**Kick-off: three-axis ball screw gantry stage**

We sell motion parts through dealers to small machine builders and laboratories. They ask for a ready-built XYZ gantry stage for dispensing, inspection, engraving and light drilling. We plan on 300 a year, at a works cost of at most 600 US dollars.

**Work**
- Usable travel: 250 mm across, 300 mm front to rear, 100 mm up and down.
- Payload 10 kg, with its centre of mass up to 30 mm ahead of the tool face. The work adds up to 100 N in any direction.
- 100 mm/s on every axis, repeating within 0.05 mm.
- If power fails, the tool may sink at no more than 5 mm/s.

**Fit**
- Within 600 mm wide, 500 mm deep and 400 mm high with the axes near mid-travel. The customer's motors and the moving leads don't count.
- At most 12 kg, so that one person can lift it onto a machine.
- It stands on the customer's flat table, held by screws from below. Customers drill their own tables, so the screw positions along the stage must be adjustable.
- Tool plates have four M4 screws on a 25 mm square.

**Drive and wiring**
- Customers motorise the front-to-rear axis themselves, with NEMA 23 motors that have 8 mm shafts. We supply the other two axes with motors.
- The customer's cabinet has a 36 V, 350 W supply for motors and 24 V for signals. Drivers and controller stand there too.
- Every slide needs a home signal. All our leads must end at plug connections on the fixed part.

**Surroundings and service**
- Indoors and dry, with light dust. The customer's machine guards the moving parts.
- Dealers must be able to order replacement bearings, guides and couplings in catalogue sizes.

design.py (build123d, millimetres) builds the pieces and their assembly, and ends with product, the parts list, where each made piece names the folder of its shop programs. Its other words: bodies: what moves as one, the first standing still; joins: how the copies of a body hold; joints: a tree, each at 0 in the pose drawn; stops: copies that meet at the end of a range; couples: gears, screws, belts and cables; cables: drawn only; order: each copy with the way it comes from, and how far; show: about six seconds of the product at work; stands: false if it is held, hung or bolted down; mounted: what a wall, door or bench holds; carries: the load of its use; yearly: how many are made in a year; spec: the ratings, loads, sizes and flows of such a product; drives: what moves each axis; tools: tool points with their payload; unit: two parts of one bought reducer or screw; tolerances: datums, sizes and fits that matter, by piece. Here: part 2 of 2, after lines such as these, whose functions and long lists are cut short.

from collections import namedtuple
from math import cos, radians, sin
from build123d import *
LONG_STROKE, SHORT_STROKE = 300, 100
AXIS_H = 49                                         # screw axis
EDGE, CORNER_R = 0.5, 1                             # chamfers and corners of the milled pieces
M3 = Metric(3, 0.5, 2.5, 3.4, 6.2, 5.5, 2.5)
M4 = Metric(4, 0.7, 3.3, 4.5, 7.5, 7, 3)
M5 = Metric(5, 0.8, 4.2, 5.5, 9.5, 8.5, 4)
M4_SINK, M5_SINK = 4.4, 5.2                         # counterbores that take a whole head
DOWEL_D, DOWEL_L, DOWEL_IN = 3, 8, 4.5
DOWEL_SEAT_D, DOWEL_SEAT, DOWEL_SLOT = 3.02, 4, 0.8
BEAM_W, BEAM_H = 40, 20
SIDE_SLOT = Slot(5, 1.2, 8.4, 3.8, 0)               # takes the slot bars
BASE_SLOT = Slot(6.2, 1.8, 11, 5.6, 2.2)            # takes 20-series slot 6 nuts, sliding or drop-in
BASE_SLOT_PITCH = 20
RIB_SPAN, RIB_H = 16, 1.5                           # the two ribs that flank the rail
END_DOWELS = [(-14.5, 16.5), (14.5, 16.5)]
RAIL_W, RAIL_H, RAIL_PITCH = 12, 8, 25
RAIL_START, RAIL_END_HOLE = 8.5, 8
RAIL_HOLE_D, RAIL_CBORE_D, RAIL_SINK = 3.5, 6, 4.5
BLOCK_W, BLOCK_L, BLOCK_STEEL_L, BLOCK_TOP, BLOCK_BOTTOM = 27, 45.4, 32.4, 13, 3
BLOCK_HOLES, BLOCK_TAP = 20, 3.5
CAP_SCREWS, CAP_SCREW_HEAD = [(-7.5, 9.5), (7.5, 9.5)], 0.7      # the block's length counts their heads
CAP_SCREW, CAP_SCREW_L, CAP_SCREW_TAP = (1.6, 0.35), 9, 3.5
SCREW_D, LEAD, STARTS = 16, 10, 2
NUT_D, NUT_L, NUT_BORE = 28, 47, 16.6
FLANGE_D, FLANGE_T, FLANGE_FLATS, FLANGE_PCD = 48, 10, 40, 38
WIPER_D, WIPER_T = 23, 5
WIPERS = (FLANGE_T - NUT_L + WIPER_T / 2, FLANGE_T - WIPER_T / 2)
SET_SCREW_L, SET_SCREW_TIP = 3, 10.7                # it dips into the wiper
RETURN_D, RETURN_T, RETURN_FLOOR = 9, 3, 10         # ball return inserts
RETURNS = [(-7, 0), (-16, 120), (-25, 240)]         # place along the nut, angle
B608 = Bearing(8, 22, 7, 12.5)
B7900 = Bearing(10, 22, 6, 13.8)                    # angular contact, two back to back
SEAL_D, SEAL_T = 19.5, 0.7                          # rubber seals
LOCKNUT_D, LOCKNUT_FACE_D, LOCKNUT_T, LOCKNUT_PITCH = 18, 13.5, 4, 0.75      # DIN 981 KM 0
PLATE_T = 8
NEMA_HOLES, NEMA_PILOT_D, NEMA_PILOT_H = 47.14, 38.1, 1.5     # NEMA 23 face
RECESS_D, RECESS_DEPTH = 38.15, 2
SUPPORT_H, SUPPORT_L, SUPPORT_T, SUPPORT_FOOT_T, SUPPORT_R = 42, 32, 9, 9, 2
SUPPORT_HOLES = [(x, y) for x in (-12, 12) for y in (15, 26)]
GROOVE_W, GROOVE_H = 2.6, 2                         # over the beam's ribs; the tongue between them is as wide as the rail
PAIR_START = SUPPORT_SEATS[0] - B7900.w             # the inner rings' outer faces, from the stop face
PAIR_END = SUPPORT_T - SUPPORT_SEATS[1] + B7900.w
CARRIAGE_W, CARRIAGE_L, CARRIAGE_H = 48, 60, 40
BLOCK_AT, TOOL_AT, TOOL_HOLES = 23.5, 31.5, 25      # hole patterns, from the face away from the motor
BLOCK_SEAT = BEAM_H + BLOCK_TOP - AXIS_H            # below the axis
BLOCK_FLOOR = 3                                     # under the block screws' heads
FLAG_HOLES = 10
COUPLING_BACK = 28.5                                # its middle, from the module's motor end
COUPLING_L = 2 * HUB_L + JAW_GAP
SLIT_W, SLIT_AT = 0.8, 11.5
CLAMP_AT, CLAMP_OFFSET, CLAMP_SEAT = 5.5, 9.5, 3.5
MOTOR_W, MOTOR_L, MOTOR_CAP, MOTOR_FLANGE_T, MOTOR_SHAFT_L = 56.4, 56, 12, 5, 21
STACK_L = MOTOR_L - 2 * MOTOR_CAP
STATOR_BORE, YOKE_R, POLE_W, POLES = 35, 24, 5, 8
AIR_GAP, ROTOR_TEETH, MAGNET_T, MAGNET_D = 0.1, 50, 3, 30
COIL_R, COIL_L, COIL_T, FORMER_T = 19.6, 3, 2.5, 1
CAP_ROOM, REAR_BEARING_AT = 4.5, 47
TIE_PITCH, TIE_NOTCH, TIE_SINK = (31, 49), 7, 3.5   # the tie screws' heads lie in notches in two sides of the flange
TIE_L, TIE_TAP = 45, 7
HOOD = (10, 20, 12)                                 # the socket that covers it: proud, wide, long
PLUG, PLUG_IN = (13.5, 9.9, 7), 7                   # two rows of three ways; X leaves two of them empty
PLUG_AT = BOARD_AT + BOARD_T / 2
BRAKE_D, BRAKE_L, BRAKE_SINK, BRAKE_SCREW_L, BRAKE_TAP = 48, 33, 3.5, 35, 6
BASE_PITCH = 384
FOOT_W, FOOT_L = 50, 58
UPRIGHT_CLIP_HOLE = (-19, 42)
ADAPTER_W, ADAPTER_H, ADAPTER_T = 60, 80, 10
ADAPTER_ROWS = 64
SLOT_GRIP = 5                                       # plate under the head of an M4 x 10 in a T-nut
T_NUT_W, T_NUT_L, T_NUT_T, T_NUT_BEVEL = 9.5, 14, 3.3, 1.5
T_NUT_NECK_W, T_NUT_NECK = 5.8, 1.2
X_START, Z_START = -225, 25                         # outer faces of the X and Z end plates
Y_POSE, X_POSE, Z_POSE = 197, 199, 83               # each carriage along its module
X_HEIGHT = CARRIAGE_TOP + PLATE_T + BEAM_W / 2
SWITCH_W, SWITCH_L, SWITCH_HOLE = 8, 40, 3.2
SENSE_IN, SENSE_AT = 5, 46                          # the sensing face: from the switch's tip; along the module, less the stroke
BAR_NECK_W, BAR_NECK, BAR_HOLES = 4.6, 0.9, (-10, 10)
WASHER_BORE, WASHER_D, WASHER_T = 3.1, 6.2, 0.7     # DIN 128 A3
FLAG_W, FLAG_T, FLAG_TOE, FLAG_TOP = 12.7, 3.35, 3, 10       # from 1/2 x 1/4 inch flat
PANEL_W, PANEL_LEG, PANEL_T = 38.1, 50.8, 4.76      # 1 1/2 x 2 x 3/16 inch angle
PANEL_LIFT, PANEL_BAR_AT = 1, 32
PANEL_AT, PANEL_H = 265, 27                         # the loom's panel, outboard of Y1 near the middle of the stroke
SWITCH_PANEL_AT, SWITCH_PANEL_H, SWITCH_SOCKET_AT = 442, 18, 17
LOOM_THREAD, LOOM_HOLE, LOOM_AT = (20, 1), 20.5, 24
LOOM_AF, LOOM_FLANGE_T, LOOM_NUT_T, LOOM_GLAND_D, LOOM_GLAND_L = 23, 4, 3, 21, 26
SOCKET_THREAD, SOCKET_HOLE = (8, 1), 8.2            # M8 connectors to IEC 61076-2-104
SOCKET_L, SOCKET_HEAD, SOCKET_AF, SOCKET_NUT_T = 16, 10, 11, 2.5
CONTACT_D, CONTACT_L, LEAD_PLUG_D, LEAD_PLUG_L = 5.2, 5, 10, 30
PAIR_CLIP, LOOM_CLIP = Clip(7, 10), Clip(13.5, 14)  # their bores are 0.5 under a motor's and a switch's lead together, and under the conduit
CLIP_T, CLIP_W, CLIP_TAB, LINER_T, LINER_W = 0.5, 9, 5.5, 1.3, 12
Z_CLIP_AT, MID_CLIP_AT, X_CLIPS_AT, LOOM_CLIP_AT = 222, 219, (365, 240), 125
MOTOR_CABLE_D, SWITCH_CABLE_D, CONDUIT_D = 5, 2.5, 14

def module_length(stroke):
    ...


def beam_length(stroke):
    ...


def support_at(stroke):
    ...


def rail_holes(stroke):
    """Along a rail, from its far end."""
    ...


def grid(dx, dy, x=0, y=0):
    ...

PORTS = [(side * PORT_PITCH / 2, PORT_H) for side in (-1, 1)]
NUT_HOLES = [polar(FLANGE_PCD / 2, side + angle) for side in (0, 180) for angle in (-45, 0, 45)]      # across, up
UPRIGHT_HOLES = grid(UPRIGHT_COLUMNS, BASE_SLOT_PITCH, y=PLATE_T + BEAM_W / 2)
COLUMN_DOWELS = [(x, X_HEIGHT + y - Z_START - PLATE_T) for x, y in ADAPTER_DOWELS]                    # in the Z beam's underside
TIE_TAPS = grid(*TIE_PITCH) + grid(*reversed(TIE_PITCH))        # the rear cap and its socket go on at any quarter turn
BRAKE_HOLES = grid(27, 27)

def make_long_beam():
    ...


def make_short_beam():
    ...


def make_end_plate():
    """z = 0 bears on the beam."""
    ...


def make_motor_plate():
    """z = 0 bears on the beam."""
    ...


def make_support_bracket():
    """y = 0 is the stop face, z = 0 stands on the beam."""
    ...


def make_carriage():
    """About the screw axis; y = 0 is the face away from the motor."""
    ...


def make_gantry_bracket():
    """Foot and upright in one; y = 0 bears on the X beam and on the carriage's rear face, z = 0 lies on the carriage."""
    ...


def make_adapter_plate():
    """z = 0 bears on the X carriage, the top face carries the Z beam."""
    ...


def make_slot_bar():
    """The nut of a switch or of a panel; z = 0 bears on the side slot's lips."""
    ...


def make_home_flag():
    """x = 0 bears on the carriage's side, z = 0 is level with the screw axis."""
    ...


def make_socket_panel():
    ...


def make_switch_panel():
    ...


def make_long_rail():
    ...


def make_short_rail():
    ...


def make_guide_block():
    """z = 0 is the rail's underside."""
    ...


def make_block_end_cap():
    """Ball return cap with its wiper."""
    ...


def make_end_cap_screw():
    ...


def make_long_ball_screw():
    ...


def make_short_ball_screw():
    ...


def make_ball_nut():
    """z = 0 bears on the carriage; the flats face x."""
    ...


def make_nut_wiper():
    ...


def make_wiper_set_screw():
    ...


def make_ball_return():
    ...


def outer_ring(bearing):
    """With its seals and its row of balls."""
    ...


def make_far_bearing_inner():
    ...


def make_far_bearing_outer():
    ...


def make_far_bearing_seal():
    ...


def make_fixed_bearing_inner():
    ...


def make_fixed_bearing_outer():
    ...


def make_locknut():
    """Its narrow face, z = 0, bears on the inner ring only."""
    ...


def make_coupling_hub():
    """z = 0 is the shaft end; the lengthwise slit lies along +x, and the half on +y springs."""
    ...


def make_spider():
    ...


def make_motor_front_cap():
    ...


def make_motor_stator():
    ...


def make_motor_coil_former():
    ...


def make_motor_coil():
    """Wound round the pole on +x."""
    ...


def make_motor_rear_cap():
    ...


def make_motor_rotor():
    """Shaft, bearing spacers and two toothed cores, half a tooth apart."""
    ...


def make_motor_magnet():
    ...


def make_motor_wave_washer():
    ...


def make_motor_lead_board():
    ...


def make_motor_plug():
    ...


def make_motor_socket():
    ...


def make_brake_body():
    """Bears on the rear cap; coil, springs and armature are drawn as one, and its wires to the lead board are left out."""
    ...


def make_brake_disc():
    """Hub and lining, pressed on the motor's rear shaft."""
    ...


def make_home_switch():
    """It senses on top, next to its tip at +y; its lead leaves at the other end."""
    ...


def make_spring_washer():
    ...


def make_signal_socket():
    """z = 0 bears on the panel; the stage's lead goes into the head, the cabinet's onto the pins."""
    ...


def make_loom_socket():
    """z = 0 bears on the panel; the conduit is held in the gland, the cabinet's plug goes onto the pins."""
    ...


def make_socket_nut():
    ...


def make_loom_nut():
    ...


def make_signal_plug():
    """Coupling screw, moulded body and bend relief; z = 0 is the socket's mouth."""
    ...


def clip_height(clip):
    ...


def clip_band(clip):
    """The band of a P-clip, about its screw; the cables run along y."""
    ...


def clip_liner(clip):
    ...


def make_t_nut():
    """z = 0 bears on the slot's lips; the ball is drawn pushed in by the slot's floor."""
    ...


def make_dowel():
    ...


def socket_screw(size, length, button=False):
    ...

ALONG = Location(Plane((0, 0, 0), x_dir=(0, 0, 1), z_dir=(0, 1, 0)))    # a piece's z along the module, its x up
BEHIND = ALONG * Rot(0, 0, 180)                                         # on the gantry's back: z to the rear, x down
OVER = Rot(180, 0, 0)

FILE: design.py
class Module:
    """One slide module: its place, stroke, carriage position, the side and heading of its home switch, and how its hubs and motor are turned."""

    def __init__(self, name, at, stroke, pose, side, heading, hubs=(0, 180), motor_turn=0):
        self.name, self.at, self.stroke, self.pose, self.side = name, at, stroke, pose, side
        self.length = module_length(stroke)
        self.size = "Long" if stroke == LONG_STROKE else "Short"
        self.beam = at * Pos(0, PLATE_T, 0)
        self.rail = at * Pos(0, RAIL_START, BEAM_H)
        self.block = at * Pos(0, pose + BLOCK_AT, BEAM_H)
        self.block_ends = [self.block * Rot(0, 0, turn) for turn in (0, 180)]
        self.carriage = at * Pos(0, pose, AXIS_H)
        self.tool_face = self.carriage * Pos(0, TOOL_AT, CARRIAGE_H / 2)
        self.nut = self.on_axis(pose + CARRIAGE_L)
        self.end_plate = self.beam * Rot(90, 0, 0)
        self.far_bearing = self.on_axis(PLATE_T - B608.w)
        self.support = at * Pos(0, support_at(stroke), BEAM_H)
        self.locknut = self.on_axis(support_at(stroke) + PAIR_END)
        self.fixed_bearings = [self.on_axis(support_at(stroke) + PAIR_START), self.locknut * OVER]
        self.spider = self.on_axis(self.length - COUPLING_BACK, hubs[0])
        self.hubs = [self.spider * Pos(0, 0, -COUPLING_L / 2), self.on_axis(self.length - COUPLING_BACK + COUPLING_L / 2, hubs[1]) * OVER]
        self.clamp_screws = [hub * Location((CLAMP_OFFSET, -CLAMP_SEAT, CLAMP_AT), (90, 0, 0)) for hub in self.hubs]
        self.motor_plate = at * Pos(0, self.length - PLATE_T, 0) * Rot(0, 0, 180) * Rot(90, 0, 0)
        self.dowels = [plate * Pos(x, y, -DOWEL_IN) for plate in (self.end_plate, self.motor_plate) for x, y in END_DOWELS]
        self.motor = self.on_axis(self.length)
        self.stator = self.on_axis(self.length, motor_turn)
        switch_at = stroke + SENSE_AT - heading * (SWITCH_L / 2 - SENSE_IN)
        self.switch = at * Pos(side * (BEAM_W + SWITCH_W) / 2, switch_at, BEAM_H / 2) * Rot(0, 0, 90 - 90 * heading)
        self.switch_bar = self.on_side(switch_at)
        self.flag = self.carriage * Pos(side * CARRIAGE_W / 2, CARRIAGE_L / 2, 0) * Rot(0, 0, 90 - 90 * side)

    def on_axis(self, y, turn=0):
        return self.at * Pos(0, y, AXIS_H) * ALONG * Rot(0, 0, turn)

    def on_side(self, y):
        """Over the side slot, z outward."""
        return self.at * Location((self.side * BEAM_W / 2, y, BEAM_H / 2), (0, self.side * 90, 0))

    def on_back(self, slot, y):
        """Over one of the two slots in the underside, z outward."""
        return self.at * Pos(slot * BASE_SLOT_PITCH / 2, y) * OVER


X_BACK = Y_POSE + CARRIAGE_L                        # underside of the X beam
Y1 = Module("Y1", Pos(-BASE_PITCH / 2, 0, 0), LONG_STROKE, Y_POSE, -1, -1)
Y2 = Module("Y2", Pos(BASE_PITCH / 2, 0, 0), LONG_STROKE, Y_POSE, -1, -1)
X = Module("X", Location(Plane((X_START, X_BACK, X_HEIGHT), x_dir=(0, 0, -1), z_dir=(0, -1, 0))), LONG_STROKE, X_POSE, 1, -1, motor_turn=90)
ADAPTER = Location(X.tool_face.position, (90, 0, 0))
Z = Module("Z", ADAPTER * Pos(0, Z_START - X_HEIGHT, ADAPTER_T), SHORT_STROKE, Z_POSE, -1, 1, hubs=(170, 230))
MODULES, LONG, BASE, DRIVEN = [Y1, Y2, X, Z], [Y1, Y2, X], [Y1, Y2], [X, Z]

FEET = [m.carriage * Pos(0, CARRIAGE_L, CARRIAGE_H / 2) for m in BASE]
PANELS = [m.at * Pos(-BEAM_W / 2, y, PANEL_LIFT) * Rot(0, 0, 180) for m, y in ((Y1, SWITCH_PANEL_AT), (Y2, SWITCH_PANEL_AT), (Y1, PANEL_AT))]
PANEL_BARS = [at * Location((0, PANEL_BAR_AT, BEAM_H / 2 - PANEL_LIFT), (0, 90, 0)) for at in PANELS]
*SWITCH_PANELS, LOOM_PANEL = PANELS
SIGNAL_SOCKETS = [at * Pos(SWITCH_SOCKET_AT, PANEL_T, SWITCH_PANEL_H / 2) * ALONG for at in SWITCH_PANELS]
LOOM_SOCKET = LOOM_PANEL * Pos(LOOM_AT, 0, PANEL_H / 2) * ALONG * OVER

# Places over the slots in the backs of the X and Z beams: y along the slot, z outward
UPRIGHT_BOLTS = [foot * Pos(x, 0, z) * BEHIND for foot in FEET for x, z in UPRIGHT_HOLES]
ADAPTER_BOLTS = [ADAPTER * Pos(x, y, ADAPTER_T) * OVER for x, y in grid(BASE_SLOT_PITCH, ADAPTER_ROWS)]
COLUMN_CLIP, MID_NUT, BEAM_CLIP = Z.on_back(-1, Z_CLIP_AT), X.on_back(-1, MID_CLIP_AT), X.on_back(-1, LOOM_CLIP_AT)
MID_CLIP, X_CLIPS = MID_NUT * Rot(0, 0, 90), [X.on_back(1, y) for y in X_CLIPS_AT]
UPRIGHT_CLIP = FEET[0] * Pos(UPRIGHT_CLIP_HOLE[0], PLATE_T, UPRIGHT_CLIP_HOLE[1]) * BEHIND
PAIR_CLIPS, LOOM_CLIPS = [COLUMN_CLIP, MID_CLIP, *X_CLIPS], [BEAM_CLIP, UPRIGHT_CLIP]
T_NUTS = {X: [*UPRIGHT_BOLTS, MID_NUT, *X_CLIPS, BEAM_CLIP], Z: [*ADAPTER_BOLTS, COLUMN_CLIP]}

if __name__ == "__main__":
    long_beam, long_rail, long_screw, dowel = make_long_beam(), make_long_rail(), make_long_ball_screw(), make_dowel()
    end_plate, motor_plate, support, carriage = make_end_plate(), make_motor_plate(), make_support_bracket(), make_carriage()
    block, end_cap, cap_screw = make_guide_block(), make_block_end_cap(), make_end_cap_screw()
    ball_nut, wiper, set_screw, ball_return = make_ball_nut(), make_nut_wiper(), make_wiper_set_screw(), make_ball_return()
    inner_608, outer_608, far_outer, far_seal = make_far_bearing_inner(), outer_ring(B608), make_far_bearing_outer(), make_far_bearing_seal()
    fixed_inner, fixed_outer, locknut = make_fixed_bearing_inner(), make_fixed_bearing_outer(), make_locknut()
    hub, spider, bracket, t_nut = make_coupling_hub(), make_spider(), make_gantry_bracket(), make_t_nut()
    front_cap, stator, rear_cap, rotor = make_motor_front_cap(), make_motor_stator(), make_motor_rear_cap(), make_motor_rotor()
    former, coil, magnet, wave_washer = make_motor_coil_former(), make_motor_coil(), make_motor_magnet(), make_motor_wave_washer()
    lead_board, motor_socket, motor_plug = make_motor_lead_board(), make_motor_socket(), make_motor_plug()
    switch, flag, slot_bar, washer = make_home_switch(), make_home_flag(), make_slot_bar(), make_spring_washer()
    pair_clip, pair_liner, loom_clip, loom_liner = clip_band(PAIR_CLIP), clip_liner(PAIR_CLIP), clip_band(LOOM_CLIP), clip_liner(LOOM_CLIP)
    switch_panel, signal_socket, socket_nut, signal_plug = make_switch_panel(), make_signal_socket(), make_socket_nut(), make_signal_plug()
    m3x6, m3x8, m3x12, m4x6 = [socket_screw(*size, button=True) for size in ((M3, 6), (M3, 8), (M3, 12), (M4, 6))]
    m3x10, tie_screw, brake_screw = socket_screw(M3, 10), socket_screw(M3, TIE_L), socket_screw(M3, BRAKE_SCREW_L)
    m4x10, m4x12 = socket_screw(M4, 10), socket_screw(M4, 12)
    m5x12, m5x18 = socket_screw(M5, 12), socket_screw(M5, 18)
    motor_bearings = [m.motor * Pos(0, 0, z) for m in DRIVEN for z in (MOTOR_CAP - CAP_ROOM - B608.w, REAR_BEARING_AT)]

    assembly = Compound(children=[
        *[m.beam * long_beam for m in LONG],  # Long beam
        Z.beam * make_short_beam(),  # Short beam-1
        *[at * dowel for m in MODULES for at in m.dowels],  # Plate dowel
        *[Z.beam * Pos(x, y, DOWEL_IN - DOWEL_L) * dowel for x, y in COLUMN_DOWELS],  # Column dowel
        *[m.rail * long_rail for m in LONG],  # Long rail
        Z.rail * make_short_rail(),  # Short rail-1
        *[m.rail * Pos(0, y, RAIL_H - RAIL_SINK) * m3x10 for m in MODULES for y in rail_holes(m.stroke)],  # Rail screw
        *[m.block * block for m in MODULES],  # Guide block
        *[end * Pos(0, -BLOCK_STEEL_L / 2, 0) * end_cap for m in MODULES for end in m.block_ends],  # Block end cap
        *[end * Location((x, CAP_SCREW_HEAD - BLOCK_L / 2, z), (90, 0, 0)) * cap_screw for m in MODULES for end in m.block_ends for x, z in CAP_SCREWS],  # End cap screw
        *[m.carriage * carriage for m in MODULES],  # Carriage
        *[m.block * Pos(x, y, BLOCK_TOP + BLOCK_FLOOR) * m3x6 for m in MODULES for x, y in grid(BLOCK_HOLES, BLOCK_HOLES)],  # Block screw
        *[m.on_axis(0) * long_screw for m in LONG],  # Long ball screw
        Z.on_axis(0) * make_short_ball_screw(),  # Short ball screw-1
        *[m.nut * ball_nut for m in MODULES],  # Ball nut
        *[m.nut * Pos(0, 0, z) * wiper for m in MODULES for z in WIPERS],  # Nut wiper
        *[m.nut * Location((SET_SCREW_TIP, 0, z), (0, 90, 0)) * set_screw for m in MODULES for z in WIPERS],  # Wiper set screw
        *[m.nut * Rot(0, 0, angle) * Location((RETURN_FLOOR, 0, z), (0, 90, 0)) * ball_return for m in MODULES for z, angle in RETURNS],  # Ball return
        *[m.nut * Pos(up, across, FLANGE_T) * m5x18 for m in MODULES for across, up in NUT_HOLES],  # Flange screw
        *[m.support * support for m in MODULES],  # Support bracket
        *[m.support * Pos(x, y, SUPPORT_FOOT_T - M4_SINK) * m4x10 for m in MODULES for x, y in SUPPORT_HOLES],  # Support screw
        *[at * fixed_outer for m in MODULES for at in m.fixed_bearings],  # Fixed bearing outer
        *[at * fixed_inner for m in MODULES for at in m.fixed_bearings],  # Fixed bearing inner
        *[m.locknut * locknut for m in MODULES],  # Locknut
        *[m.end_plate * end_plate for m in MODULES],  # End plate
        *[m.far_bearing * far_outer for m in MODULES],  # Far bearing outer
        *[m.far_bearing * at * far_seal for m in MODULES for at in (Pos(0, 0, SEAL_T) * OVER, Pos(0, 0, B608.w - SEAL_T))],  # Far bearing seal
        *[m.far_bearing * inner_608 for m in MODULES],  # Far bearing inner
        *[m.motor_plate * motor_plate for m in MODULES],  # Motor plate
        *[plate * Pos(x, y, PLATE_T - M5_SINK) * m5x12 for m in MODULES for plate in (m.end_plate, m.motor_plate) for x, y in PORTS],  # Plate screw, thread lock
        *[at * hub for m in MODULES for at in m.hubs],  # Coupling hub
        *[at * m4x12 for m in MODULES for at in m.clamp_screws],  # Clamp screw
        *[m.spider * spider for m in MODULES],  # Spider
        *[m.stator * front_cap for m in DRIVEN],  # Motor front cap
        *[m.stator * stator for m in DRIVEN],  # Motor stator
        *[m.motor * rear_cap for m in DRIVEN],  # Motor rear cap
        *[m.motor * Pos(0, 0, z) * former for m in DRIVEN for z in (MOTOR_CAP - FORMER_T, MOTOR_CAP + STACK_L)],  # Motor coil former
        *[m.motor * Rot(0, 0, k * 360 / POLES) * coil for m in DRIVEN for k in range(POLES)],  # Motor coil
        *[m.motor * rotor for m in DRIVEN],  # Motor rotor
        *[m.motor * Pos(0, 0, (MOTOR_L - MAGNET_T) / 2) * magnet for m in DRIVEN],  # Motor magnet
        *[at * outer_608 for at in motor_bearings],  # Motor bearing outer
        *[at * inner_608 for at in motor_bearings],  # Motor bearing inner
        *[m.motor * Pos(0, 0, REAR_BEARING_AT + B608.w) * wave_washer for m in DRIVEN],  # Motor wave washer
        *[m.stator * Pos(x, y, TIE_SINK) * OVER * tie_screw for m in DRIVEN for x, y in grid(*TIE_PITCH)],  # Motor tie screw
        *[m.motor * lead_board for m in DRIVEN],  # Motor lead board
        *[m.motor * motor_socket for m in DRIVEN],  # Motor socket
        *[m.motor * motor_plug for m in DRIVEN],  # Motor plug
        *[m.motor * Pos(x, y, MOTOR_FLANGE_T) * m4x12 for m in DRIVEN for x, y in grid(NEMA_HOLES, NEMA_HOLES)],  # Motor screw
        Z.motor * make_brake_body(),  # Brake body-1
        Z.motor * make_brake_disc(),  # Brake disc-1
        *[Z.motor * Pos(x, y, MOTOR_L + BRAKE_L - BRAKE_SINK) * brake_screw for x, y in BRAKE_HOLES],  # Brake screw
        *[at * bracket for at in FEET],  # Gantry bracket
        *[m.tool_face * Pos(x, y, PLATE_T - M4_SINK) * m4x10 for m in BASE for x, y in grid(TOOL_HOLES, TOOL_HOLES)],  # Foot screw
        ADAPTER * make_adapter_plate(),  # Adapter plate-1
        *[ADAPTER * Pos(x, y, ADAPTER_T - M4_SINK) * m4x12 for x, y in grid(TOOL_HOLES, TOOL_HOLES)],  # Adapter screw
        *[at * Pos(0, 0, SLOT_GRIP) * m4x10 for at in UPRIGHT_BOLTS + ADAPTER_BOLTS],  # Beam screw
        *[at * Pos(0, 0, -BASE_SLOT.lip) * OVER * t_nut for m in DRIVEN for at in T_NUTS[m]],  # T-nut
        *[m.switch * switch for m in MODULES],  # Home switch
        *[m.switch_bar * Pos(0, y, SWITCH_W) * washer for m in MODULES for y in BAR_HOLES],  # Spring washer
        *[m.switch_bar * Pos(0, y, SWITCH_W + WASHER_T) * m3x12 for m in MODULES for y in BAR_HOLES],  # Switch screw
        *[at * Pos(0, 0, -SIDE_SLOT.lip) * slot_bar for at in [m.switch_bar for m in MODULES] + PANEL_BARS],  # Slot bar
        *[m.flag * flag for m in MODULES],  # Home flag
        *[m.flag * Location((FLAG_T, 0, side * FLAG_HOLES / 2), (0, 90, 0)) * m3x8 for m in MODULES for side in (-1, 1)],  # Flag screw
        *[at * pair_clip for at in PAIR_CLIPS],  # Cable clip
        *[at * pair_liner for at in PAIR_CLIPS],  # Clip liner
        *[at * loom_clip for at in LOOM_CLIPS],  # Conduit clip
        *[at * loom_liner for at in LOOM_CLIPS],  # Conduit clip liner
        *[at * Pos(0, 0, 2 * CLIP_T) * m4x6 for at in PAIR_CLIPS + LOOM_CLIPS],  # Clip screw
        *[at * switch_panel for at in SWITCH_PANELS],  # Switch panel
        LOOM_PANEL * make_socket_panel(),  # Socket panel-1
        *[at * Pos(0, y, PANEL_T) * m3x8 for at in PANEL_BARS for y in BAR_HOLES],  # Panel screw
        LOOM_SOCKET * make_loom_socket(),  # Loom socket-1
        LOOM_SOCKET * Pos(0, 0, -PANEL_T) * OVER * make_loom_nut(),  # Loom nut-1
        *[at * signal_socket for at in SIGNAL_SOCKETS],  # Signal socket
        *[at * Pos(0, 0, -PANEL_T) * OVER * socket_nut for at in SIGNAL_SOCKETS],  # Socket nut
        *[at * Pos(0, 0, SOCKET_HEAD) * signal_plug for at in SIGNAL_SOCKETS],  # Signal plug
    ])


# ---------------------------------------------------------------- the product

def point(at, *offset):
    return [round(v, 3) for v in (at * Pos(*(offset or (0, 0, 0)))).position]


def way(at, *direction):
    return [round(b - a, 3) for a, b in zip(point(at), point(at, *direction))]


def copies(piece, count, after=0):
    return [f"{piece}-{after + k + 1}" for k in range(count)]


CLIPS = [*[[f"Cable clip-{k + 1}", f"Clip liner-{k + 1}"] for k in range(len(PAIR_CLIPS))],
         *[[f"Conduit clip-{k + 1}", f"Conduit clip liner-{k + 1}"] for k in range(len(LOOM_CLIPS))]]       # the first rides on the Z beam
EACH = {"Block end cap": 2, "End cap screw": 4, "Block screw": 4, "Nut wiper": 2, "Wiper set screw": 2, "Ball return": len(RETURNS),
        "Flange screw": len(NUT_HOLES), "Far bearing seal": 2, "Plate dowel": 4,
        "Support screw": 4, "Fixed bearing outer": 2, "Fixed bearing inner": 2, "Plate screw, thread lock": 4, "Coupling hub": 2, "Clamp screw": 2,
        "Motor coil former": 2, "Motor coil": POLES, "Motor bearing outer": 2, "Motor bearing inner": 2, "Motor tie screw": 4,
        "Motor screw": 4, "Brake screw": len(BRAKE_HOLES), "Switch screw": 2, "Spring washer": 2, "Flag screw": 2}      # copies in one module, where more than one
BLOCK_PARTS = ["Guide block", "Block end cap", "End cap screw"]
NUT_PARTS = ["Ball nut", "Nut wiper", "Wiper set screw", "Ball return"]
STATOR_PARTS = ["Motor stator", "Motor front cap", "Motor rear cap", "Motor coil former", "Motor coil", "Motor bearing outer",
                "Motor wave washer", "Motor tie screw", "Motor lead board", "Motor socket"]
ROTOR_PARTS = ["Motor rotor", "Motor magnet", "Motor bearing inner"]
BRAKE_PARTS = ["Brake body", "Brake disc", "Brake screw"]           # on Z only


def of(m, *pieces):
    """The copies of these pieces in module m; a name in lower case comes long and short."""
    names = []
    for piece in pieces:
        if piece.islower():
            piece, counts = f"{m.size} {piece}", [int(k.size == m.size) for k in MODULES]
        elif piece == "Rail screw":
            counts = [len(rail_holes(k.stroke)) for k in MODULES]
        elif piece == "T-nut":
            counts = [len(T_NUTS.get(k, [])) for k in MODULES]
        elif piece in BRAKE_PARTS:
            counts = [EACH.get(piece, 1) * (k is Z) for k in MODULES]
        else:
            with_motor = piece in (*STATOR_PARTS, *ROTOR_PARTS, "Motor screw", "Motor plug")
            counts = [EACH.get(piece, 1) * (k in DRIVEN or not with_motor) for k in MODULES]
        names += copies(piece, counts[MODULES.index(m)], sum(counts[:MODULES.index(m)]))
    return names


def standing(m):
    return of(m, "beam", "Plate dowel", "rail", "Rail screw", "Support bracket", "Support screw", "Fixed bearing outer", "End plate",
              "Far bearing outer", "Far bearing seal", "Motor plate", "Plate screw, thread lock", *STATOR_PARTS, "Motor screw", "Motor plug", "Brake body", "Brake screw", "T-nut",
              "Home switch", "Spring washer", "Switch screw", "Slot bar")


def sliding(m):
    return of(m, "Carriage", *BLOCK_PARTS, "Block screw", *NUT_PARTS, "Flange screw", "Home flag", "Flag screw")


def turning(m):
    return of(m, "ball screw", "Fixed bearing inner", "Locknut", "Far bearing inner", "Coupling hub", "Clamp screw",
              "Spider", *ROTOR_PARTS, "Brake disc")


def module_joins(m):
    hubs = of(m, "Coupling hub")
    return [*[[dowel, *of(m, "beam"), "press"] for dowel in of(m, "Plate dowel") + copies("Column dowel", 2 * (m is Z))],
            [*of(m, "Far bearing outer", "End plate"), "press"],
            *[[seal, *of(m, "Far bearing outer"), "press"] for seal in of(m, "Far bearing seal")],      # sold snapped in
            *[[outer, *of(m, "Support bracket"), "press"] for outer in of(m, "Fixed bearing outer")],
            *[[lining, *of(m, "Motor rotor"), "press"] for lining in of(m, "Brake disc")],
            *[[hub, shaft, "clamp"] for hub, shaft in zip(hubs, of(m, "ball screw", "Motor rotor"))]]    # a bare axis's outer hub stays open


def put(names, direction, travel=30):
    return {"put": names, "from": direction, "travel": travel}


UP, DOWN, REAR, FRONT, LEFT = [0, 0, 1], [0, 0, -1], [0, 1, 0], [0, -1, 0], [-1, 0, 0]


def module_steps(m):
    """A module is built on the bench."""
    top, drive_end, far_end, side = way(m.at, 0, 0, 1), way(m.at, 0, 1, 0), way(m.at, 0, -1, 0), way(m.at, m.side, 0, 0)
    fixed = [list(rings) for rings in zip(of(m, "Fixed bearing outer"), of(m, "Fixed bearing inner"))]
    dowels, clamps, plate_screws = of(m, "Plate dowel"), of(m, "Clamp screw"), of(m, "Plate screw, thread lock")
    panel_bars = [bar for bar, on in zip(copies("Slot bar", len(PANELS), after=len(MODULES)), (Y1, Y2, Y1)) if on is m]
    steps = [
        {"put": of(m, "beam")},
        put(dowels[:2], far_end), put(dowels[2:], drive_end), put(copies("Column dowel", 2 * (m is Z)), way(m.at, 0, 0, -1)),
        put(of(m, "Slot bar", "T-nut") + panel_bars, drive_end, m.length),      # set to a gauge, where the nuts' balls keep them
        put(of(m, "rail"), top),                    # against the rib on +x, as the support's tongue will be
        put(of(m, "Rail screw"), top),
        put(of(m, *BLOCK_PARTS), far_end, m.length),
        put(of(m, "Carriage"), top),                # its pocket's datum flank against the block
        put(of(m, "Block screw"), top, 50),
        put(of(m, "ball screw", *NUT_PARTS), drive_end, m.length),
        put(of(m, "Flange screw"), drive_end, 20),
        {"group": f"{m.name} support", "steps": [
            {"put": of(m, "Support bracket")}, put(fixed[0], far_end), put(fixed[1], drive_end, 40)]},
        put([f"@{m.name} support"], drive_end, 80),
        put(of(m, "Support screw"), top, 50),
        put(of(m, "Locknut"), drive_end, 60),       # 0.2 N m preloads the pair with 100 N; thread lock and the hub behind it keep it
        {"group": f"{m.name} far end", "steps": [
            {"put": of(m, "End plate")}, put(of(m, "Far bearing outer", "Far bearing inner", "Far bearing seal"), drive_end)]},
        put([f"@{m.name} far end"], far_end),
        put(plate_screws[:2], far_end),
        put(of(m, "Coupling hub", "Spider"), drive_end, 60),
        put(clamps[:1], way(m.clamp_screws[0], 0, 0, 1)),
        put(of(m, "Motor plate"), drive_end),
        put(plate_screws[2:], drive_end),
        *([{"group": "Z motor", "steps": [          # it comes with its brake fitted
            {"put": of(m, *STATOR_PARTS, *ROTOR_PARTS)}, *[put(of(m, piece), drive_end, 50) for piece in ("Brake disc", "Brake body", "Brake screw")]]},
           put(["@Z motor"], drive_end)] if m is Z else [put(of(m, *STATOR_PARTS, *ROTOR_PARTS), drive_end)]),
        put(of(m, "Motor screw"), drive_end, 70),
        put(clamps[1:], way(m.clamp_screws[1], 0, 0, 1)),
        put(of(m, "Home switch", "Home flag"), side),
        put(of(m, "Spring washer"), side),
        put(of(m, "Switch screw", "Flag screw"), side),
        put(of(m, "Motor plug"), way(m.motor, -1, 0, 0), 12),
    ]
    return {"group": m.name, "steps": [step for step in steps if step.get("put") != []]}


def travel(m):
    """From the pose to both hard stops; the controller keeps about 1.75 off each.

    The X carriage is wider than its beam, and meets the left bracket's foot before its own end plate.
    """
    far = (FOOT_W - BASE_PITCH) / 2 - X_START if m is X else PLATE_T
    home = support_at(m.stroke) - M5.d - FLANGE_T - CARRIAGE_L
    return [far - m.pose, home - m.pose]


def end_stops(m):
    far, home = travel(m)
    return [{"joint": m.name[0], "at": far, "between": [*of(m, "Carriage"), *(["Gantry bracket-1"] if m is X else of(m, "End plate"))]},
            {"joint": m.name[0], "at": home, "between": [of(m, "Flange screw")[0], *of(m, "Support bracket")]}]


def via(body, at, offset, direction):
    return [body, point(at, *offset), way(at, *direction)]


def through_clip(body, at, clip, lane, heading=1):
    """In at one side of a clip and out at the other; lane is the height over its middle."""
    return [via(body, at, (clip.reach, end * heading * LINER_W / 2, clip_height(clip) + lane), (0, heading, 0)) for end in (-1, 1)]


def from_motor(body, m):
    return via(body, m.motor, (PLUG_IN - HOOD[0] - PLUG[0] - MOTOR_W / 2, 0, PLUG_AT), (-1, 0, 0))


def from_switch(body, m):
    return via(body, m.switch, (0, -SWITCH_L / 2, 0), (0, -1, 0))


def along(body, rows, lane=0):
    return [[body, [x, y + lane, z], direction] for (x, y, z), direction in rows]


MOTOR_LANE, SWITCH_LANE = -SWITCH_CABLE_D / 2, MOTOR_CABLE_D / 2     # a motor's and a switch's lead lie side by side
# The two loops, as place and heading. Each is held at both ends; each point between is tied to one body
# X: the Z leads, in spiral wrap, span from the column's top to the middle of the X beam. 230 long for a span of 150 to 200, they stay above the beam.
X_LOOP = [((4, 196, 217), [-0.1, 0.8, -0.55]), ((-16, 283, 210), [-0.3, 0.75, -0.6]), ((-23, 293, 181), [-0.05, -0.1, -1])]
# Y: all four leads, in a self-supporting conduit 470 long. Its upper end points outward, so it rolls outboard of Y1, away from screw and work.
Y_LOOP = [((-270, 297, 70), [-0.5, 0.8, -0.8]), ((-330, 400, 9), [0.17, 0.98, -0.04]), ((-303, 437, 12), [0.85, 0.45, 0.2]),
          ((-255, 436, 29), [0.8, -0.5, 0.35]), ((-233, 395, 45), [0.03, -1, 0.14])]
CONDUIT = [*through_clip("gantry", BEAM_CLIP, LOOM_CLIP, 0), via("gantry", UPRIGHT_CLIP, (LOOM_CLIP.reach, -FOOT_W, clip_height(LOOM_CLIP)), (0, 1, 0)),
           *through_clip("gantry", UPRIGHT_CLIP, LOOM_CLIP, 0), *along("gantry", Y_LOOP[:1]), *along("base", Y_LOOP[1:]),
           via("base", LOOM_SOCKET, (0, 0, LOOM_GLAND_L), (0, 0, -1))]      # the leads in it are drawn on its axis


def z_pair(lane):
    return [*through_clip("X slide", COLUMN_CLIP, PAIR_CLIP, lane), *along("X slide", X_LOOP[:1], lane), *along("gantry", X_LOOP[1:], lane),
            *through_clip("gantry", MID_CLIP, PAIR_CLIP, lane, -1), *along("gantry", [((-34, 263, 85), LEFT)], lane), *CONDUIT]


def x_pair(lane):
    return [*[place for at in X_CLIPS for place in through_clip("gantry", at, PAIR_CLIP, lane)], *along("gantry", [((-34, 263, 78), LEFT)], lane), *CONDUIT]


def cable(d, *through):
    return {"d": d, "finish": "black rubber", "through": list(through)}


def thread(size, start, end, male=False):
    return {"male": male, "d": size[0], "pitch": size[1], "from": list(start), "to": list(end)}


def milled(folder, finish="#1b1c22 anodised aluminium"):
    return {"folder": folder, "material": "aluminium 6061-T6", "finish": finish}


def bright_steel(folder):
    return {"folder": folder, "material": "free-cutting steel 11SMnPb30", "finish": "zinc steel"}


def bought(name, material, finish, grams, *threads):
    return {"bought": name, "material": material, "finish": finish, "grams": grams, **({"threads": list(threads)} if threads else {})}


def screw(name):
    return {"bought": name, "finish": "blackened steel"}


def locknut_thread(stroke):
    face = support_at(stroke) + PAIR_END
    return thread((B7900.bore, LOCKNUT_PITCH), (0, 0, face + LOCKNUT_T), (0, 0, face - 1.5), male=True)


THRUST, STALL = 340, 680                            # 0.6 N m at 600 rpm and 1.2 N m holding, through a 10 mm lead at 90%
MOTOR = "NEMA 23 stepper motor 57 x 56, 1.8 deg, 1.2 N m, 2.8 A, 36 V drive, 8 mm shaft at both ends, rear cap tapped for a brake"
BRAKE = "spring-applied motor brake 48 x 33, 1 N m, 24 V 9 W, closes within 0.05 s, bore 8, fitted to the Z motor"
BALL_SCREW = "ball screw SFU1610 C7, 16 x 10, with flanged nut and machined ends"
BLOCK = "MGN12H linear guide block"
FAR_BEARING = "deep groove ball bearing 608-2RS C3 8 x 22 x 7"
FIXED_BEARING = "angular contact ball bearing 7900AC-2RS 10 x 22 x 6, 25 deg"     # C 2.9 kN; axially 1.4 kN running, 3.8 kN static
COUPLING = "clamp jaw coupling D30 L42, bores 8 and 8, with polyurethane spider 98 Shore A"
P_CLIP = "rubber-lined steel P-clip DIN 3016 for 7 mm cable, 9 mm band"
CONDUIT_CLIP = "rubber-lined steel P-clip DIN 3016 for 14 mm conduit, 9 mm band"
SOCKET_THREADS = [thread(SOCKET_THREAD, (0, 0, 0), (0, 0, -SOCKET_L), male=True),
                  thread(SOCKET_THREAD, (0, 0, SOCKET_HEAD), (0, 0, SOCKET_HEAD - CONTACT_L - EDGE))]
PLATE_DATUMS = [[0, BEAM_H, 0], [-END_DOWELS[0][0], END_DOWELS[0][1], DOWEL_SEAT / 2],      # beam side, dowel's hole, flank of its slot
                [-END_DOWELS[1][0], END_DOWELS[1][1] + DOWEL_SEAT_D / 2, DOWEL_SEAT / 2]]
PLUG_THREAD = thread(SOCKET_THREAD, (0, 0, 0), (0, 0, -CONTACT_L), male=True)

product = {
    "name": "Three-axis ball screw XYZ gantry stage",
    "yearly": 300,
    "pieces": {
        "Long beam": {"folder": "long_beam", "material": "aluminium 6063-T6", "finish": "anodised aluminium"},
        "Short beam": {"folder": "short_beam", "material": "aluminium 6063-T6", "finish": "anodised aluminium"},
        "Carriage": milled("carriage"),
        "Support bracket": milled("support_bracket"),
        "End plate": milled("end_plate"),
        "Motor plate": milled("motor_plate"),
        "Gantry bracket": milled("gantry_bracket"),
        "Adapter plate": milled("adapter_plate"),
        "Slot bar": bright_steel("slot_bar"),
        "Home flag": bright_steel("home_flag"),
        "Switch panel": milled("switch_panel"),
        "Socket panel": milled("socket_panel"),
        "Long rail": bought("MGN12 linear guide rail, 375 long", "bearing steel", "steel", 240),
        "Short rail": bought("MGN12 linear guide rail, 175 long", "bearing steel", "steel", 112),
        "Guide block": bought(BLOCK, "bearing steel", "steel", 50,
                              *[thread(M3, (x, y, BLOCK_TOP), (x, y, BLOCK_TOP - BLOCK_TAP)) for x, y in grid(BLOCK_HOLES, BLOCK_HOLES)],
                              *[thread(CAP_SCREW, (x, end * BLOCK_STEEL_L / 2, z), (x, end * (BLOCK_STEEL_L / 2 - CAP_SCREW_TAP), z))
                                for end in (-1, 1) for x, z in CAP_SCREWS]),
        "Block end cap": bought(BLOCK, "acetal (POM)", "black plastic", 1.8),
        "End cap screw": bought(BLOCK, "stainless steel 304", "stainless steel", 0.17, thread(CAP_SCREW, (0, 0, 0), (0, 0, -CAP_SCREW_L), male=True)),
        "Long ball screw": bought(BALL_SCREW, "bearing steel", "chrome", 505, locknut_thread(LONG_STROKE)),
        "Short ball screw": bought(BALL_SCREW, "bearing steel", "chrome", 245, locknut_thread(SHORT_STROKE)),
        "Ball nut": bought(BALL_SCREW, "bearing steel", "#6f6e70 steel", 190, *[thread(M3, (NUT_D / 2, 0, z), (WIPER_D / 2, 0, z)) for z in WIPERS]),
        "Nut wiper": bought(BALL_SCREW, "acetal (POM)", "white plastic", 1.4),
        "Wiper set screw": bought(BALL_SCREW, "steel", "blackened steel", 0.14, thread(M3, (0, 0, SET_SCREW_L), (0, 0, 1), male=True)),
        "Ball return": bought(BALL_SCREW, "acetal (POM)", "red plastic", 0.3),
        "Fixed bearing outer": bought(FIXED_BEARING, "bearing steel", "steel", 6.5),
        "Fixed bearing inner": bought(FIXED_BEARING, "bearing steel", "steel", 3),
        "Far bearing outer": bought(FAR_BEARING, "bearing steel", "steel", 8),
        "Far bearing inner": bought(FAR_BEARING, "bearing steel", "steel", 3.8),
        "Far bearing seal": bought(FAR_BEARING, "rubber NBR", "black rubber", 0.14),
        "Locknut": bought("bearing locknut DIN 981 KM 0, M10x0.75, with thread lock", "steel C45", "blackened steel", 4,
                          thread((B7900.bore, LOCKNUT_PITCH), (0, 0, 0), (0, 0, LOCKNUT_T))),
        "Coupling hub": bought(COUPLING, "aluminium 6061-T6", "anodised aluminium", 31,
                               thread(M4, (CLAMP_OFFSET, SLIT_W / 2, CLAMP_AT), (CLAMP_OFFSET, CLAMP_OFFSET, CLAMP_AT))),
        "Spider": bought(COUPLING, "TPU", "#b01c30 plastic", 2.8),
        "Motor front cap": bought(MOTOR, "aluminium A380", "aluminium", 60),
        "Motor stator": bought(MOTOR, "electrical steel", "black paint", 275),
        "Motor rear cap": bought(MOTOR, "aluminium A380", "aluminium", 58,
                                 *[thread(M3, (x, y, MOTOR_L - MOTOR_CAP), (x, y, MOTOR_L - MOTOR_CAP + TIE_TAP)) for x, y in TIE_TAPS],
                                 *[thread(M3, (x, y, MOTOR_L), (x, y, MOTOR_L - BRAKE_TAP)) for x, y in BRAKE_HOLES]),
        "Motor coil former": bought(MOTOR, "PBT-GF30", "white plastic", 0.5),
        "Motor coil": bought(MOTOR, "copper", "copper", 6),
        "Motor rotor": bought(MOTOR, "electrical steel", "steel", 215),
        "Motor magnet": bought(MOTOR, "NdFeB", "nickel", 15),
        "Motor bearing outer": bought(MOTOR, "bearing steel", "steel", 8),
        "Motor bearing inner": bought(MOTOR, "bearing steel", "steel", 4),
        "Motor wave washer": bought(MOTOR, "spring steel", "blackened steel", 0.4),
        "Motor tie screw": bought(MOTOR, "steel", "zinc steel", 2.8, thread(M3, (0, 0, 2 * TIE_TAP - TIE_L), (0, 0, -TIE_L), male=True)),
        "Motor lead board": bought(MOTOR, "FR4", "green plastic", 0.2),
        "Motor socket": bought(MOTOR, "PA6", "black plastic", 2),
        "Motor plug": bought("Micro-Fit 3.0 keyed plug with latch, 2 x 3 ways, 5 A", "PA6", "white plastic", 2),
        "Brake body": bought(BRAKE, "steel", "black paint", 280),
        "Brake disc": bought(BRAKE, "steel", "steel", 22),
        "Brake screw": bought(BRAKE, "steel", "zinc steel", 2.4,
                              thread(M3, (0, 0, 2 * BRAKE_TAP - BRAKE_SCREW_L), (0, 0, -BRAKE_SCREW_L), male=True)),
        "Home switch": bought("inductive proximity home switch 8 x 8 x 40, flush, NPN normally closed, 24 V 15 mA, 2 mm range",
                              "PBT-GF30", "black plastic", 5),
        "Loom socket": bought("M20 panel connector, 14 pins, keyed, 160 V 5 A, with gland for 14 mm conduit", "zinc", "nickel", 45,
                              thread(LOOM_THREAD, (0, 0, 0), (0, 0, -SOCKET_L), male=True)),
        "Loom nut": bought("panel nut M20x1", "brass", "nickel", 3.6, thread(LOOM_THREAD, (0, 0, 0), (0, 0, LOOM_NUT_T))),
        "Signal socket": bought("M8 panel feed-through socket, 3 pins, keyed, 60 V 4 A", "zinc", "nickel", 8, *SOCKET_THREADS),
        "Socket nut": bought("panel nut M8x1", "brass", "nickel", 1.2, thread(SOCKET_THREAD, (0, 0, 0), (0, 0, SOCKET_NUT_T))),
        "Signal plug": bought("M8 moulded plug with strain relief, 3 pins, keyed, 60 V 4 A", "PA6", "black plastic", 4, PLUG_THREAD),
        "Cable clip": bought(P_CLIP, "steel", "zinc steel", 1.8),
        "Clip liner": bought(P_CLIP, "rubber EPDM", "black rubber", 0.5),
        "Conduit clip": bought(CONDUIT_CLIP, "steel", "zinc steel", 2.8),
        "Conduit clip liner": bought(CONDUIT_CLIP, "rubber EPDM", "black rubber", 0.9),
        "T-nut": bought("sliding T-nut M4 with spring ball, slot 6", "steel", "zinc steel", 3.4, thread(M4, (0, 0, -T_NUT_NECK), (0, 0, T_NUT_T))),
        "Plate dowel": {"bought": "ISO2338 3x8"},
        "Column dowel": {"bought": "ISO2338 3x8"},
        "Spring washer": bought("spring washer DIN 128 A3", "spring steel", "blackened steel", 0.12),
        # Every screw without a spring washer gets medium thread lock when it is tightened.
        "Rail screw": screw("ISO4762 M3x10"),
        "Block screw": screw("ISO7380 M3x6"),
        "Flag screw": screw("ISO7380 M3x8"),
        "Panel screw": screw("ISO7380 M3x8"),
        "Switch screw": screw("ISO7380 M3x12"),
        "Clip screw": screw("ISO7380 M4x6"),
        "Support screw": screw("ISO4762 M4x10"),
        "Foot screw": screw("ISO4762 M4x10"),
        "Beam screw": screw("ISO4762 M4x10"),
        "Clamp screw": screw("ISO4762 M4x12"),
        "Motor screw": screw("ISO4762 M4x12"),
        "Adapter screw": screw("ISO4762 M4x12"),

        "Plate screw, thread lock": screw("ISO4762 M5x12"),
        "Flange screw": screw("ISO4762 M5x18"),
    },
    "bodies": {
        "base": standing(Y1) + standing(Y2),
        "gantry": [*standing(X), *sliding(Y1), *sliding(Y2), *copies("Gantry bracket", 2), *copies("Foot screw", 8), *copies("Beam screw", 8),
                   *sum(CLIPS[1:], []), *copies("Clip screw", len(CLIPS))[1:]],
        "X slide": [*sliding(X), *standing(Z), "Adapter plate-1", *copies("Adapter screw", 4), *copies("Beam screw", 4, after=8),
                    *copies("Column dowel", 2), *CLIPS[0], "Clip screw-1"],
        "Z slide": sliding(Z),
        **{f"{m.name} spindle": turning(m) for m in MODULES},
    },
    "joins": [*[join for m in MODULES for join in module_joins(m)], *[[*of(m, "Motor plug", "Motor socket"), "snap"] for m in DRIVEN]],
    "joints": [
        {"name": "Y", "type": "slide", "on": "base", "moves": "gantry", "at": point(Y1.block), "axis": REAR, "range": travel(Y1)},
        {"name": "X", "type": "slide", "on": "gantry", "moves": "X slide", "at": point(X.block), "axis": [1, 0, 0], "range": travel(X)},
        {"name": "Z", "type": "slide", "on": "X slide", "moves": "Z slide", "at": point(Z.block), "axis": UP, "range": travel(Z)},
        *[{"name": f"{m.name} screw", "type": "hinge", "on": body, "moves": f"{m.name} spindle", "at": point(m.locknut), "axis": way(m.at, 0, 1, 0)}
          for m, body in zip(MODULES, ("base", "base", "gantry", "X slide"))],
    ],
    "stops": [stop for m in (Y1, X, Z) for stop in end_stops(m)],
    # Only the gantry and the controller keep the two Y screws in step. Screws and couplings run open: the buyer's machine guards them.
    "couples": [{"follows": f"{m.name} screw", "drive": m.name[0], "ratio": -360 / LEAD, "between": of(m, "ball screw", "Ball nut"), "unit": True}
                for m in MODULES],
    # Y1 and Y2 come bare: their plates and couplings take the buyer's motors. Without power Z's brake holds it.
    "drives": [{"joint": m.name, "by": of(m, "Motor stator", "Motor rotor"), "rated": THRUST, "peak": STALL, "speed": 100, "brake": m is Z} for m in DRIVEN],
    "tools": [{"on": of(Z, "Carriage")[0], "at": point(Z.tool_face), "payload_kg": 10}],
    # Supplies, fuses, drivers and the stop button are in the buyer's cabinet; no mains reaches the stage. Its leads end at the panels on Y1 and Y2.
    #   36 V, 9.7 A switching supply with a 43 V shunt clamp on its output, through a 4 A fuse each, to four DM556 drivers
    #   (set to 2.8 A rms, which is 4 A peak; halved at rest)
    #   24 V, 1 A supply, fused at 0.5 A, for the four home switches (60 mA), the safety relay, the contactor and the Z hold relay
    #   Stop button, or loss of mains: the controller ramps all axes to rest, and after 0.1 s the safety relay disables the drivers and drops
    #   the contactor on the 36 V supply's mains side, the Z brake and the Z hold relay. That relay's break contacts (4 poles, 6 A) take both Z phases
    #   off the driver and short them. So shorted, the motor brakes with up to 0.36 N m against the payload's 0.15, Z creeps down
    #   at 3 mm/s at most until the brake closes, and nothing is fed back into the driver.
    #   X motor: driver X, Loom socket pins 1 to 4 (5 A), cable 1 (4 x 0.5 mm2: A+ A- B+ B-), Motor plug-1 (5 A)
    #   Z motor: driver Z, Z hold relay, Loom socket pins 5 to 8, cable 2 (4 x 0.34 mm2, and 2 x 0.14 mm2 for the brake), Motor plug-2
    #   Z brake: 36 V supply through a 1 A fuse, 24 V converter, make contact of the safety relay, Loom socket pins 13 and 14, cable 2, Motor plug-2;
    #   a varistor across its coil lets it close fast
    #   X and Z home switches: inputs 3 and 4, Loom socket pins 9 to 12 (24 V, 0 V, two signals), cables 3 and 4 (3 x 0.14 mm2, screened)
    #   Y1 and Y2 home switches: inputs 1 and 2, Signal socket and Signal plug 1 and 2, cables 5 and 6 (the same)
    #   Cable 7 is the corrugated PA6 conduit, 14 x 11, round cables 1 to 4.
    #   The buyer's Y1 and Y2 motors don't travel, and go straight to drivers Y1 and Y2.
    "cables": [
        cable(MOTOR_CABLE_D, from_motor("gantry", X), *along("gantry", [((252, 271, 97), LEFT), ((170, 269, 82), [-1, 0, -0.15])]), *x_pair(MOTOR_LANE)),
        cable(MOTOR_CABLE_D, from_motor("X slide", Z), *along("X slide", [((4, 190, 304), DOWN)]), *z_pair(MOTOR_LANE)),
        cable(SWITCH_CABLE_D, from_switch("gantry", X), via("gantry", X.switch, (2, -29, -9), (0, 0, -1)), *x_pair(SWITCH_LANE)),
        cable(SWITCH_CABLE_D, from_switch("X slide", Z), via("X slide", Z.switch, (-9, -31, -6), (-0.6, 0, -0.8)),
              *along("X slide", [((-30, 186, 142), [0.3, 0.1, 1]), ((-14, 180, 175), UP), ((-15, 181, 250), UP), ((-6, 184, 262), [1, 0.2, 0])]),
              *z_pair(SWITCH_LANE)),
        *[cable(SWITCH_CABLE_D, from_switch("base", m), via("base", at, (0, 0, SOCKET_HEAD + LEAD_PLUG_L), (0, 0, -1))) for m, at in zip(BASE, SIGNAL_SOCKETS)],
        cable(CONDUIT_D, *CONDUIT),
    ],
    "order": [
        module_steps(Y1), {"put": ["@Y1"]},
        module_steps(Y2), put(["@Y2"], UP, 100),    # both are bolted down, parallel
        put(copies("Gantry bracket", 2), UP), put(copies("Foot screw", 8), UP),     # each heel is drawn against its carriage
        module_steps(X), put(["@X"], UP, 100), put(copies("Beam screw", 8), REAR),
        put(["Adapter plate-1"], FRONT), put(copies("Adapter screw", 4), FRONT),
        module_steps(Z), put(["@Z"], FRONT, 200), put(copies("Beam screw", 4, after=8), REAR),
        put([*copies("Switch panel", 2), "Socket panel-1"], LEFT), put(copies("Panel screw", 2 * len(PANELS)), LEFT),
        put(copies("Signal socket", 2), FRONT), put(copies("Socket nut", 2), REAR), put(copies("Signal plug", 2), FRONT, 12),
        put(["Loom socket-1"], REAR), put(["Loom nut-1"], FRONT),
        *[put(clip, REAR) for clip in CLIPS], put(copies("Clip screw", len(CLIPS)), REAR),
    ],
    "show": [
        {"move": {"X": -130, "Y": -170, "Z": 20}, "seconds": 1.8},
        {"move": {"Z": -65}, "seconds": 0.9},
        {"move": {"Z": 0}, "seconds": 0.7},
        {"move": {"X": 105, "Y": 60}, "seconds": 2.4},
        {"move": {"Z": -65}, "seconds": 0.7},
        {"move": {"X": 0, "Y": 0, "Z": 0}, "seconds": 1.1},
    ],
    "carries": [{"on": of(Z, "Carriage"), "newtons": 100}],
    "stands": False,
    "mounted": of(Y1, "beam") + of(Y2, "beam"),     # bolted to the user's table by their slots
    "tolerances": {
        **{name: {"general": "ISO 2768-mK", "datums": [[0, RAIL_PITCH, BEAM_H], [RAIL_W / 2, RAIL_PITCH, BEAM_H + RIB_H / 2]],
                  "features": [{"at": [x, y, z], "position": 0.08} for x, z in END_DOWELS for y in (2, beam_length(stroke) - 2)]}
           for name, stroke in (("Long beam", LONG_STROKE), ("Short beam", SHORT_STROKE))},
        "Carriage": {"general": "ISO 2768-mK",
                     "datums": [[0, BLOCK_AT, BLOCK_SEAT], [-BLOCK_W / 2, BLOCK_AT, BLOCK_SEAT - 2], [0, CARRIAGE_L, FLANGE_PCD / 2 - 2]],
                     "features": [{"at": [0, CARRIAGE_L - 5, 0], "size": "H7", "position": 0.05}]},
        "Support bracket": {"general": "ISO 2768-mK", "datums": [[BEAM_W / 2 - 2, SUPPORT_L / 2, 0], [RAIL_W / 2, SUPPORT_L / 2, GROOVE_H / 2]],
                            "features": [{"at": [0, y, AXIS_H - BEAM_H], "size": "JS6", "position": 0.05} for y in (2, SUPPORT_T - 2)]},
        "End plate": {"general": "ISO 2768-mK", "datums": PLATE_DATUMS,
                      "features": [{"at": [0, AXIS_H, B608.w / 2], "size": "JS5", "position": 0.05}]},
        "Motor plate": {"general": "ISO 2768-mK", "datums": PLATE_DATUMS,
                        "features": [{"at": [0, AXIS_H, PLATE_T - RECESS_DEPTH / 2], "size": "H8", "position": 0.05}]},
    },
    "spec": {"grams": 10600,
             "size": [543, 453, 365], "volts": 36, "watts": 350,      # the supply's rating; a motor takes about 50 W at most
             "mates": [[plate, "NEMA 23"] for plate in copies("Motor plate", len(BASE))]},
}
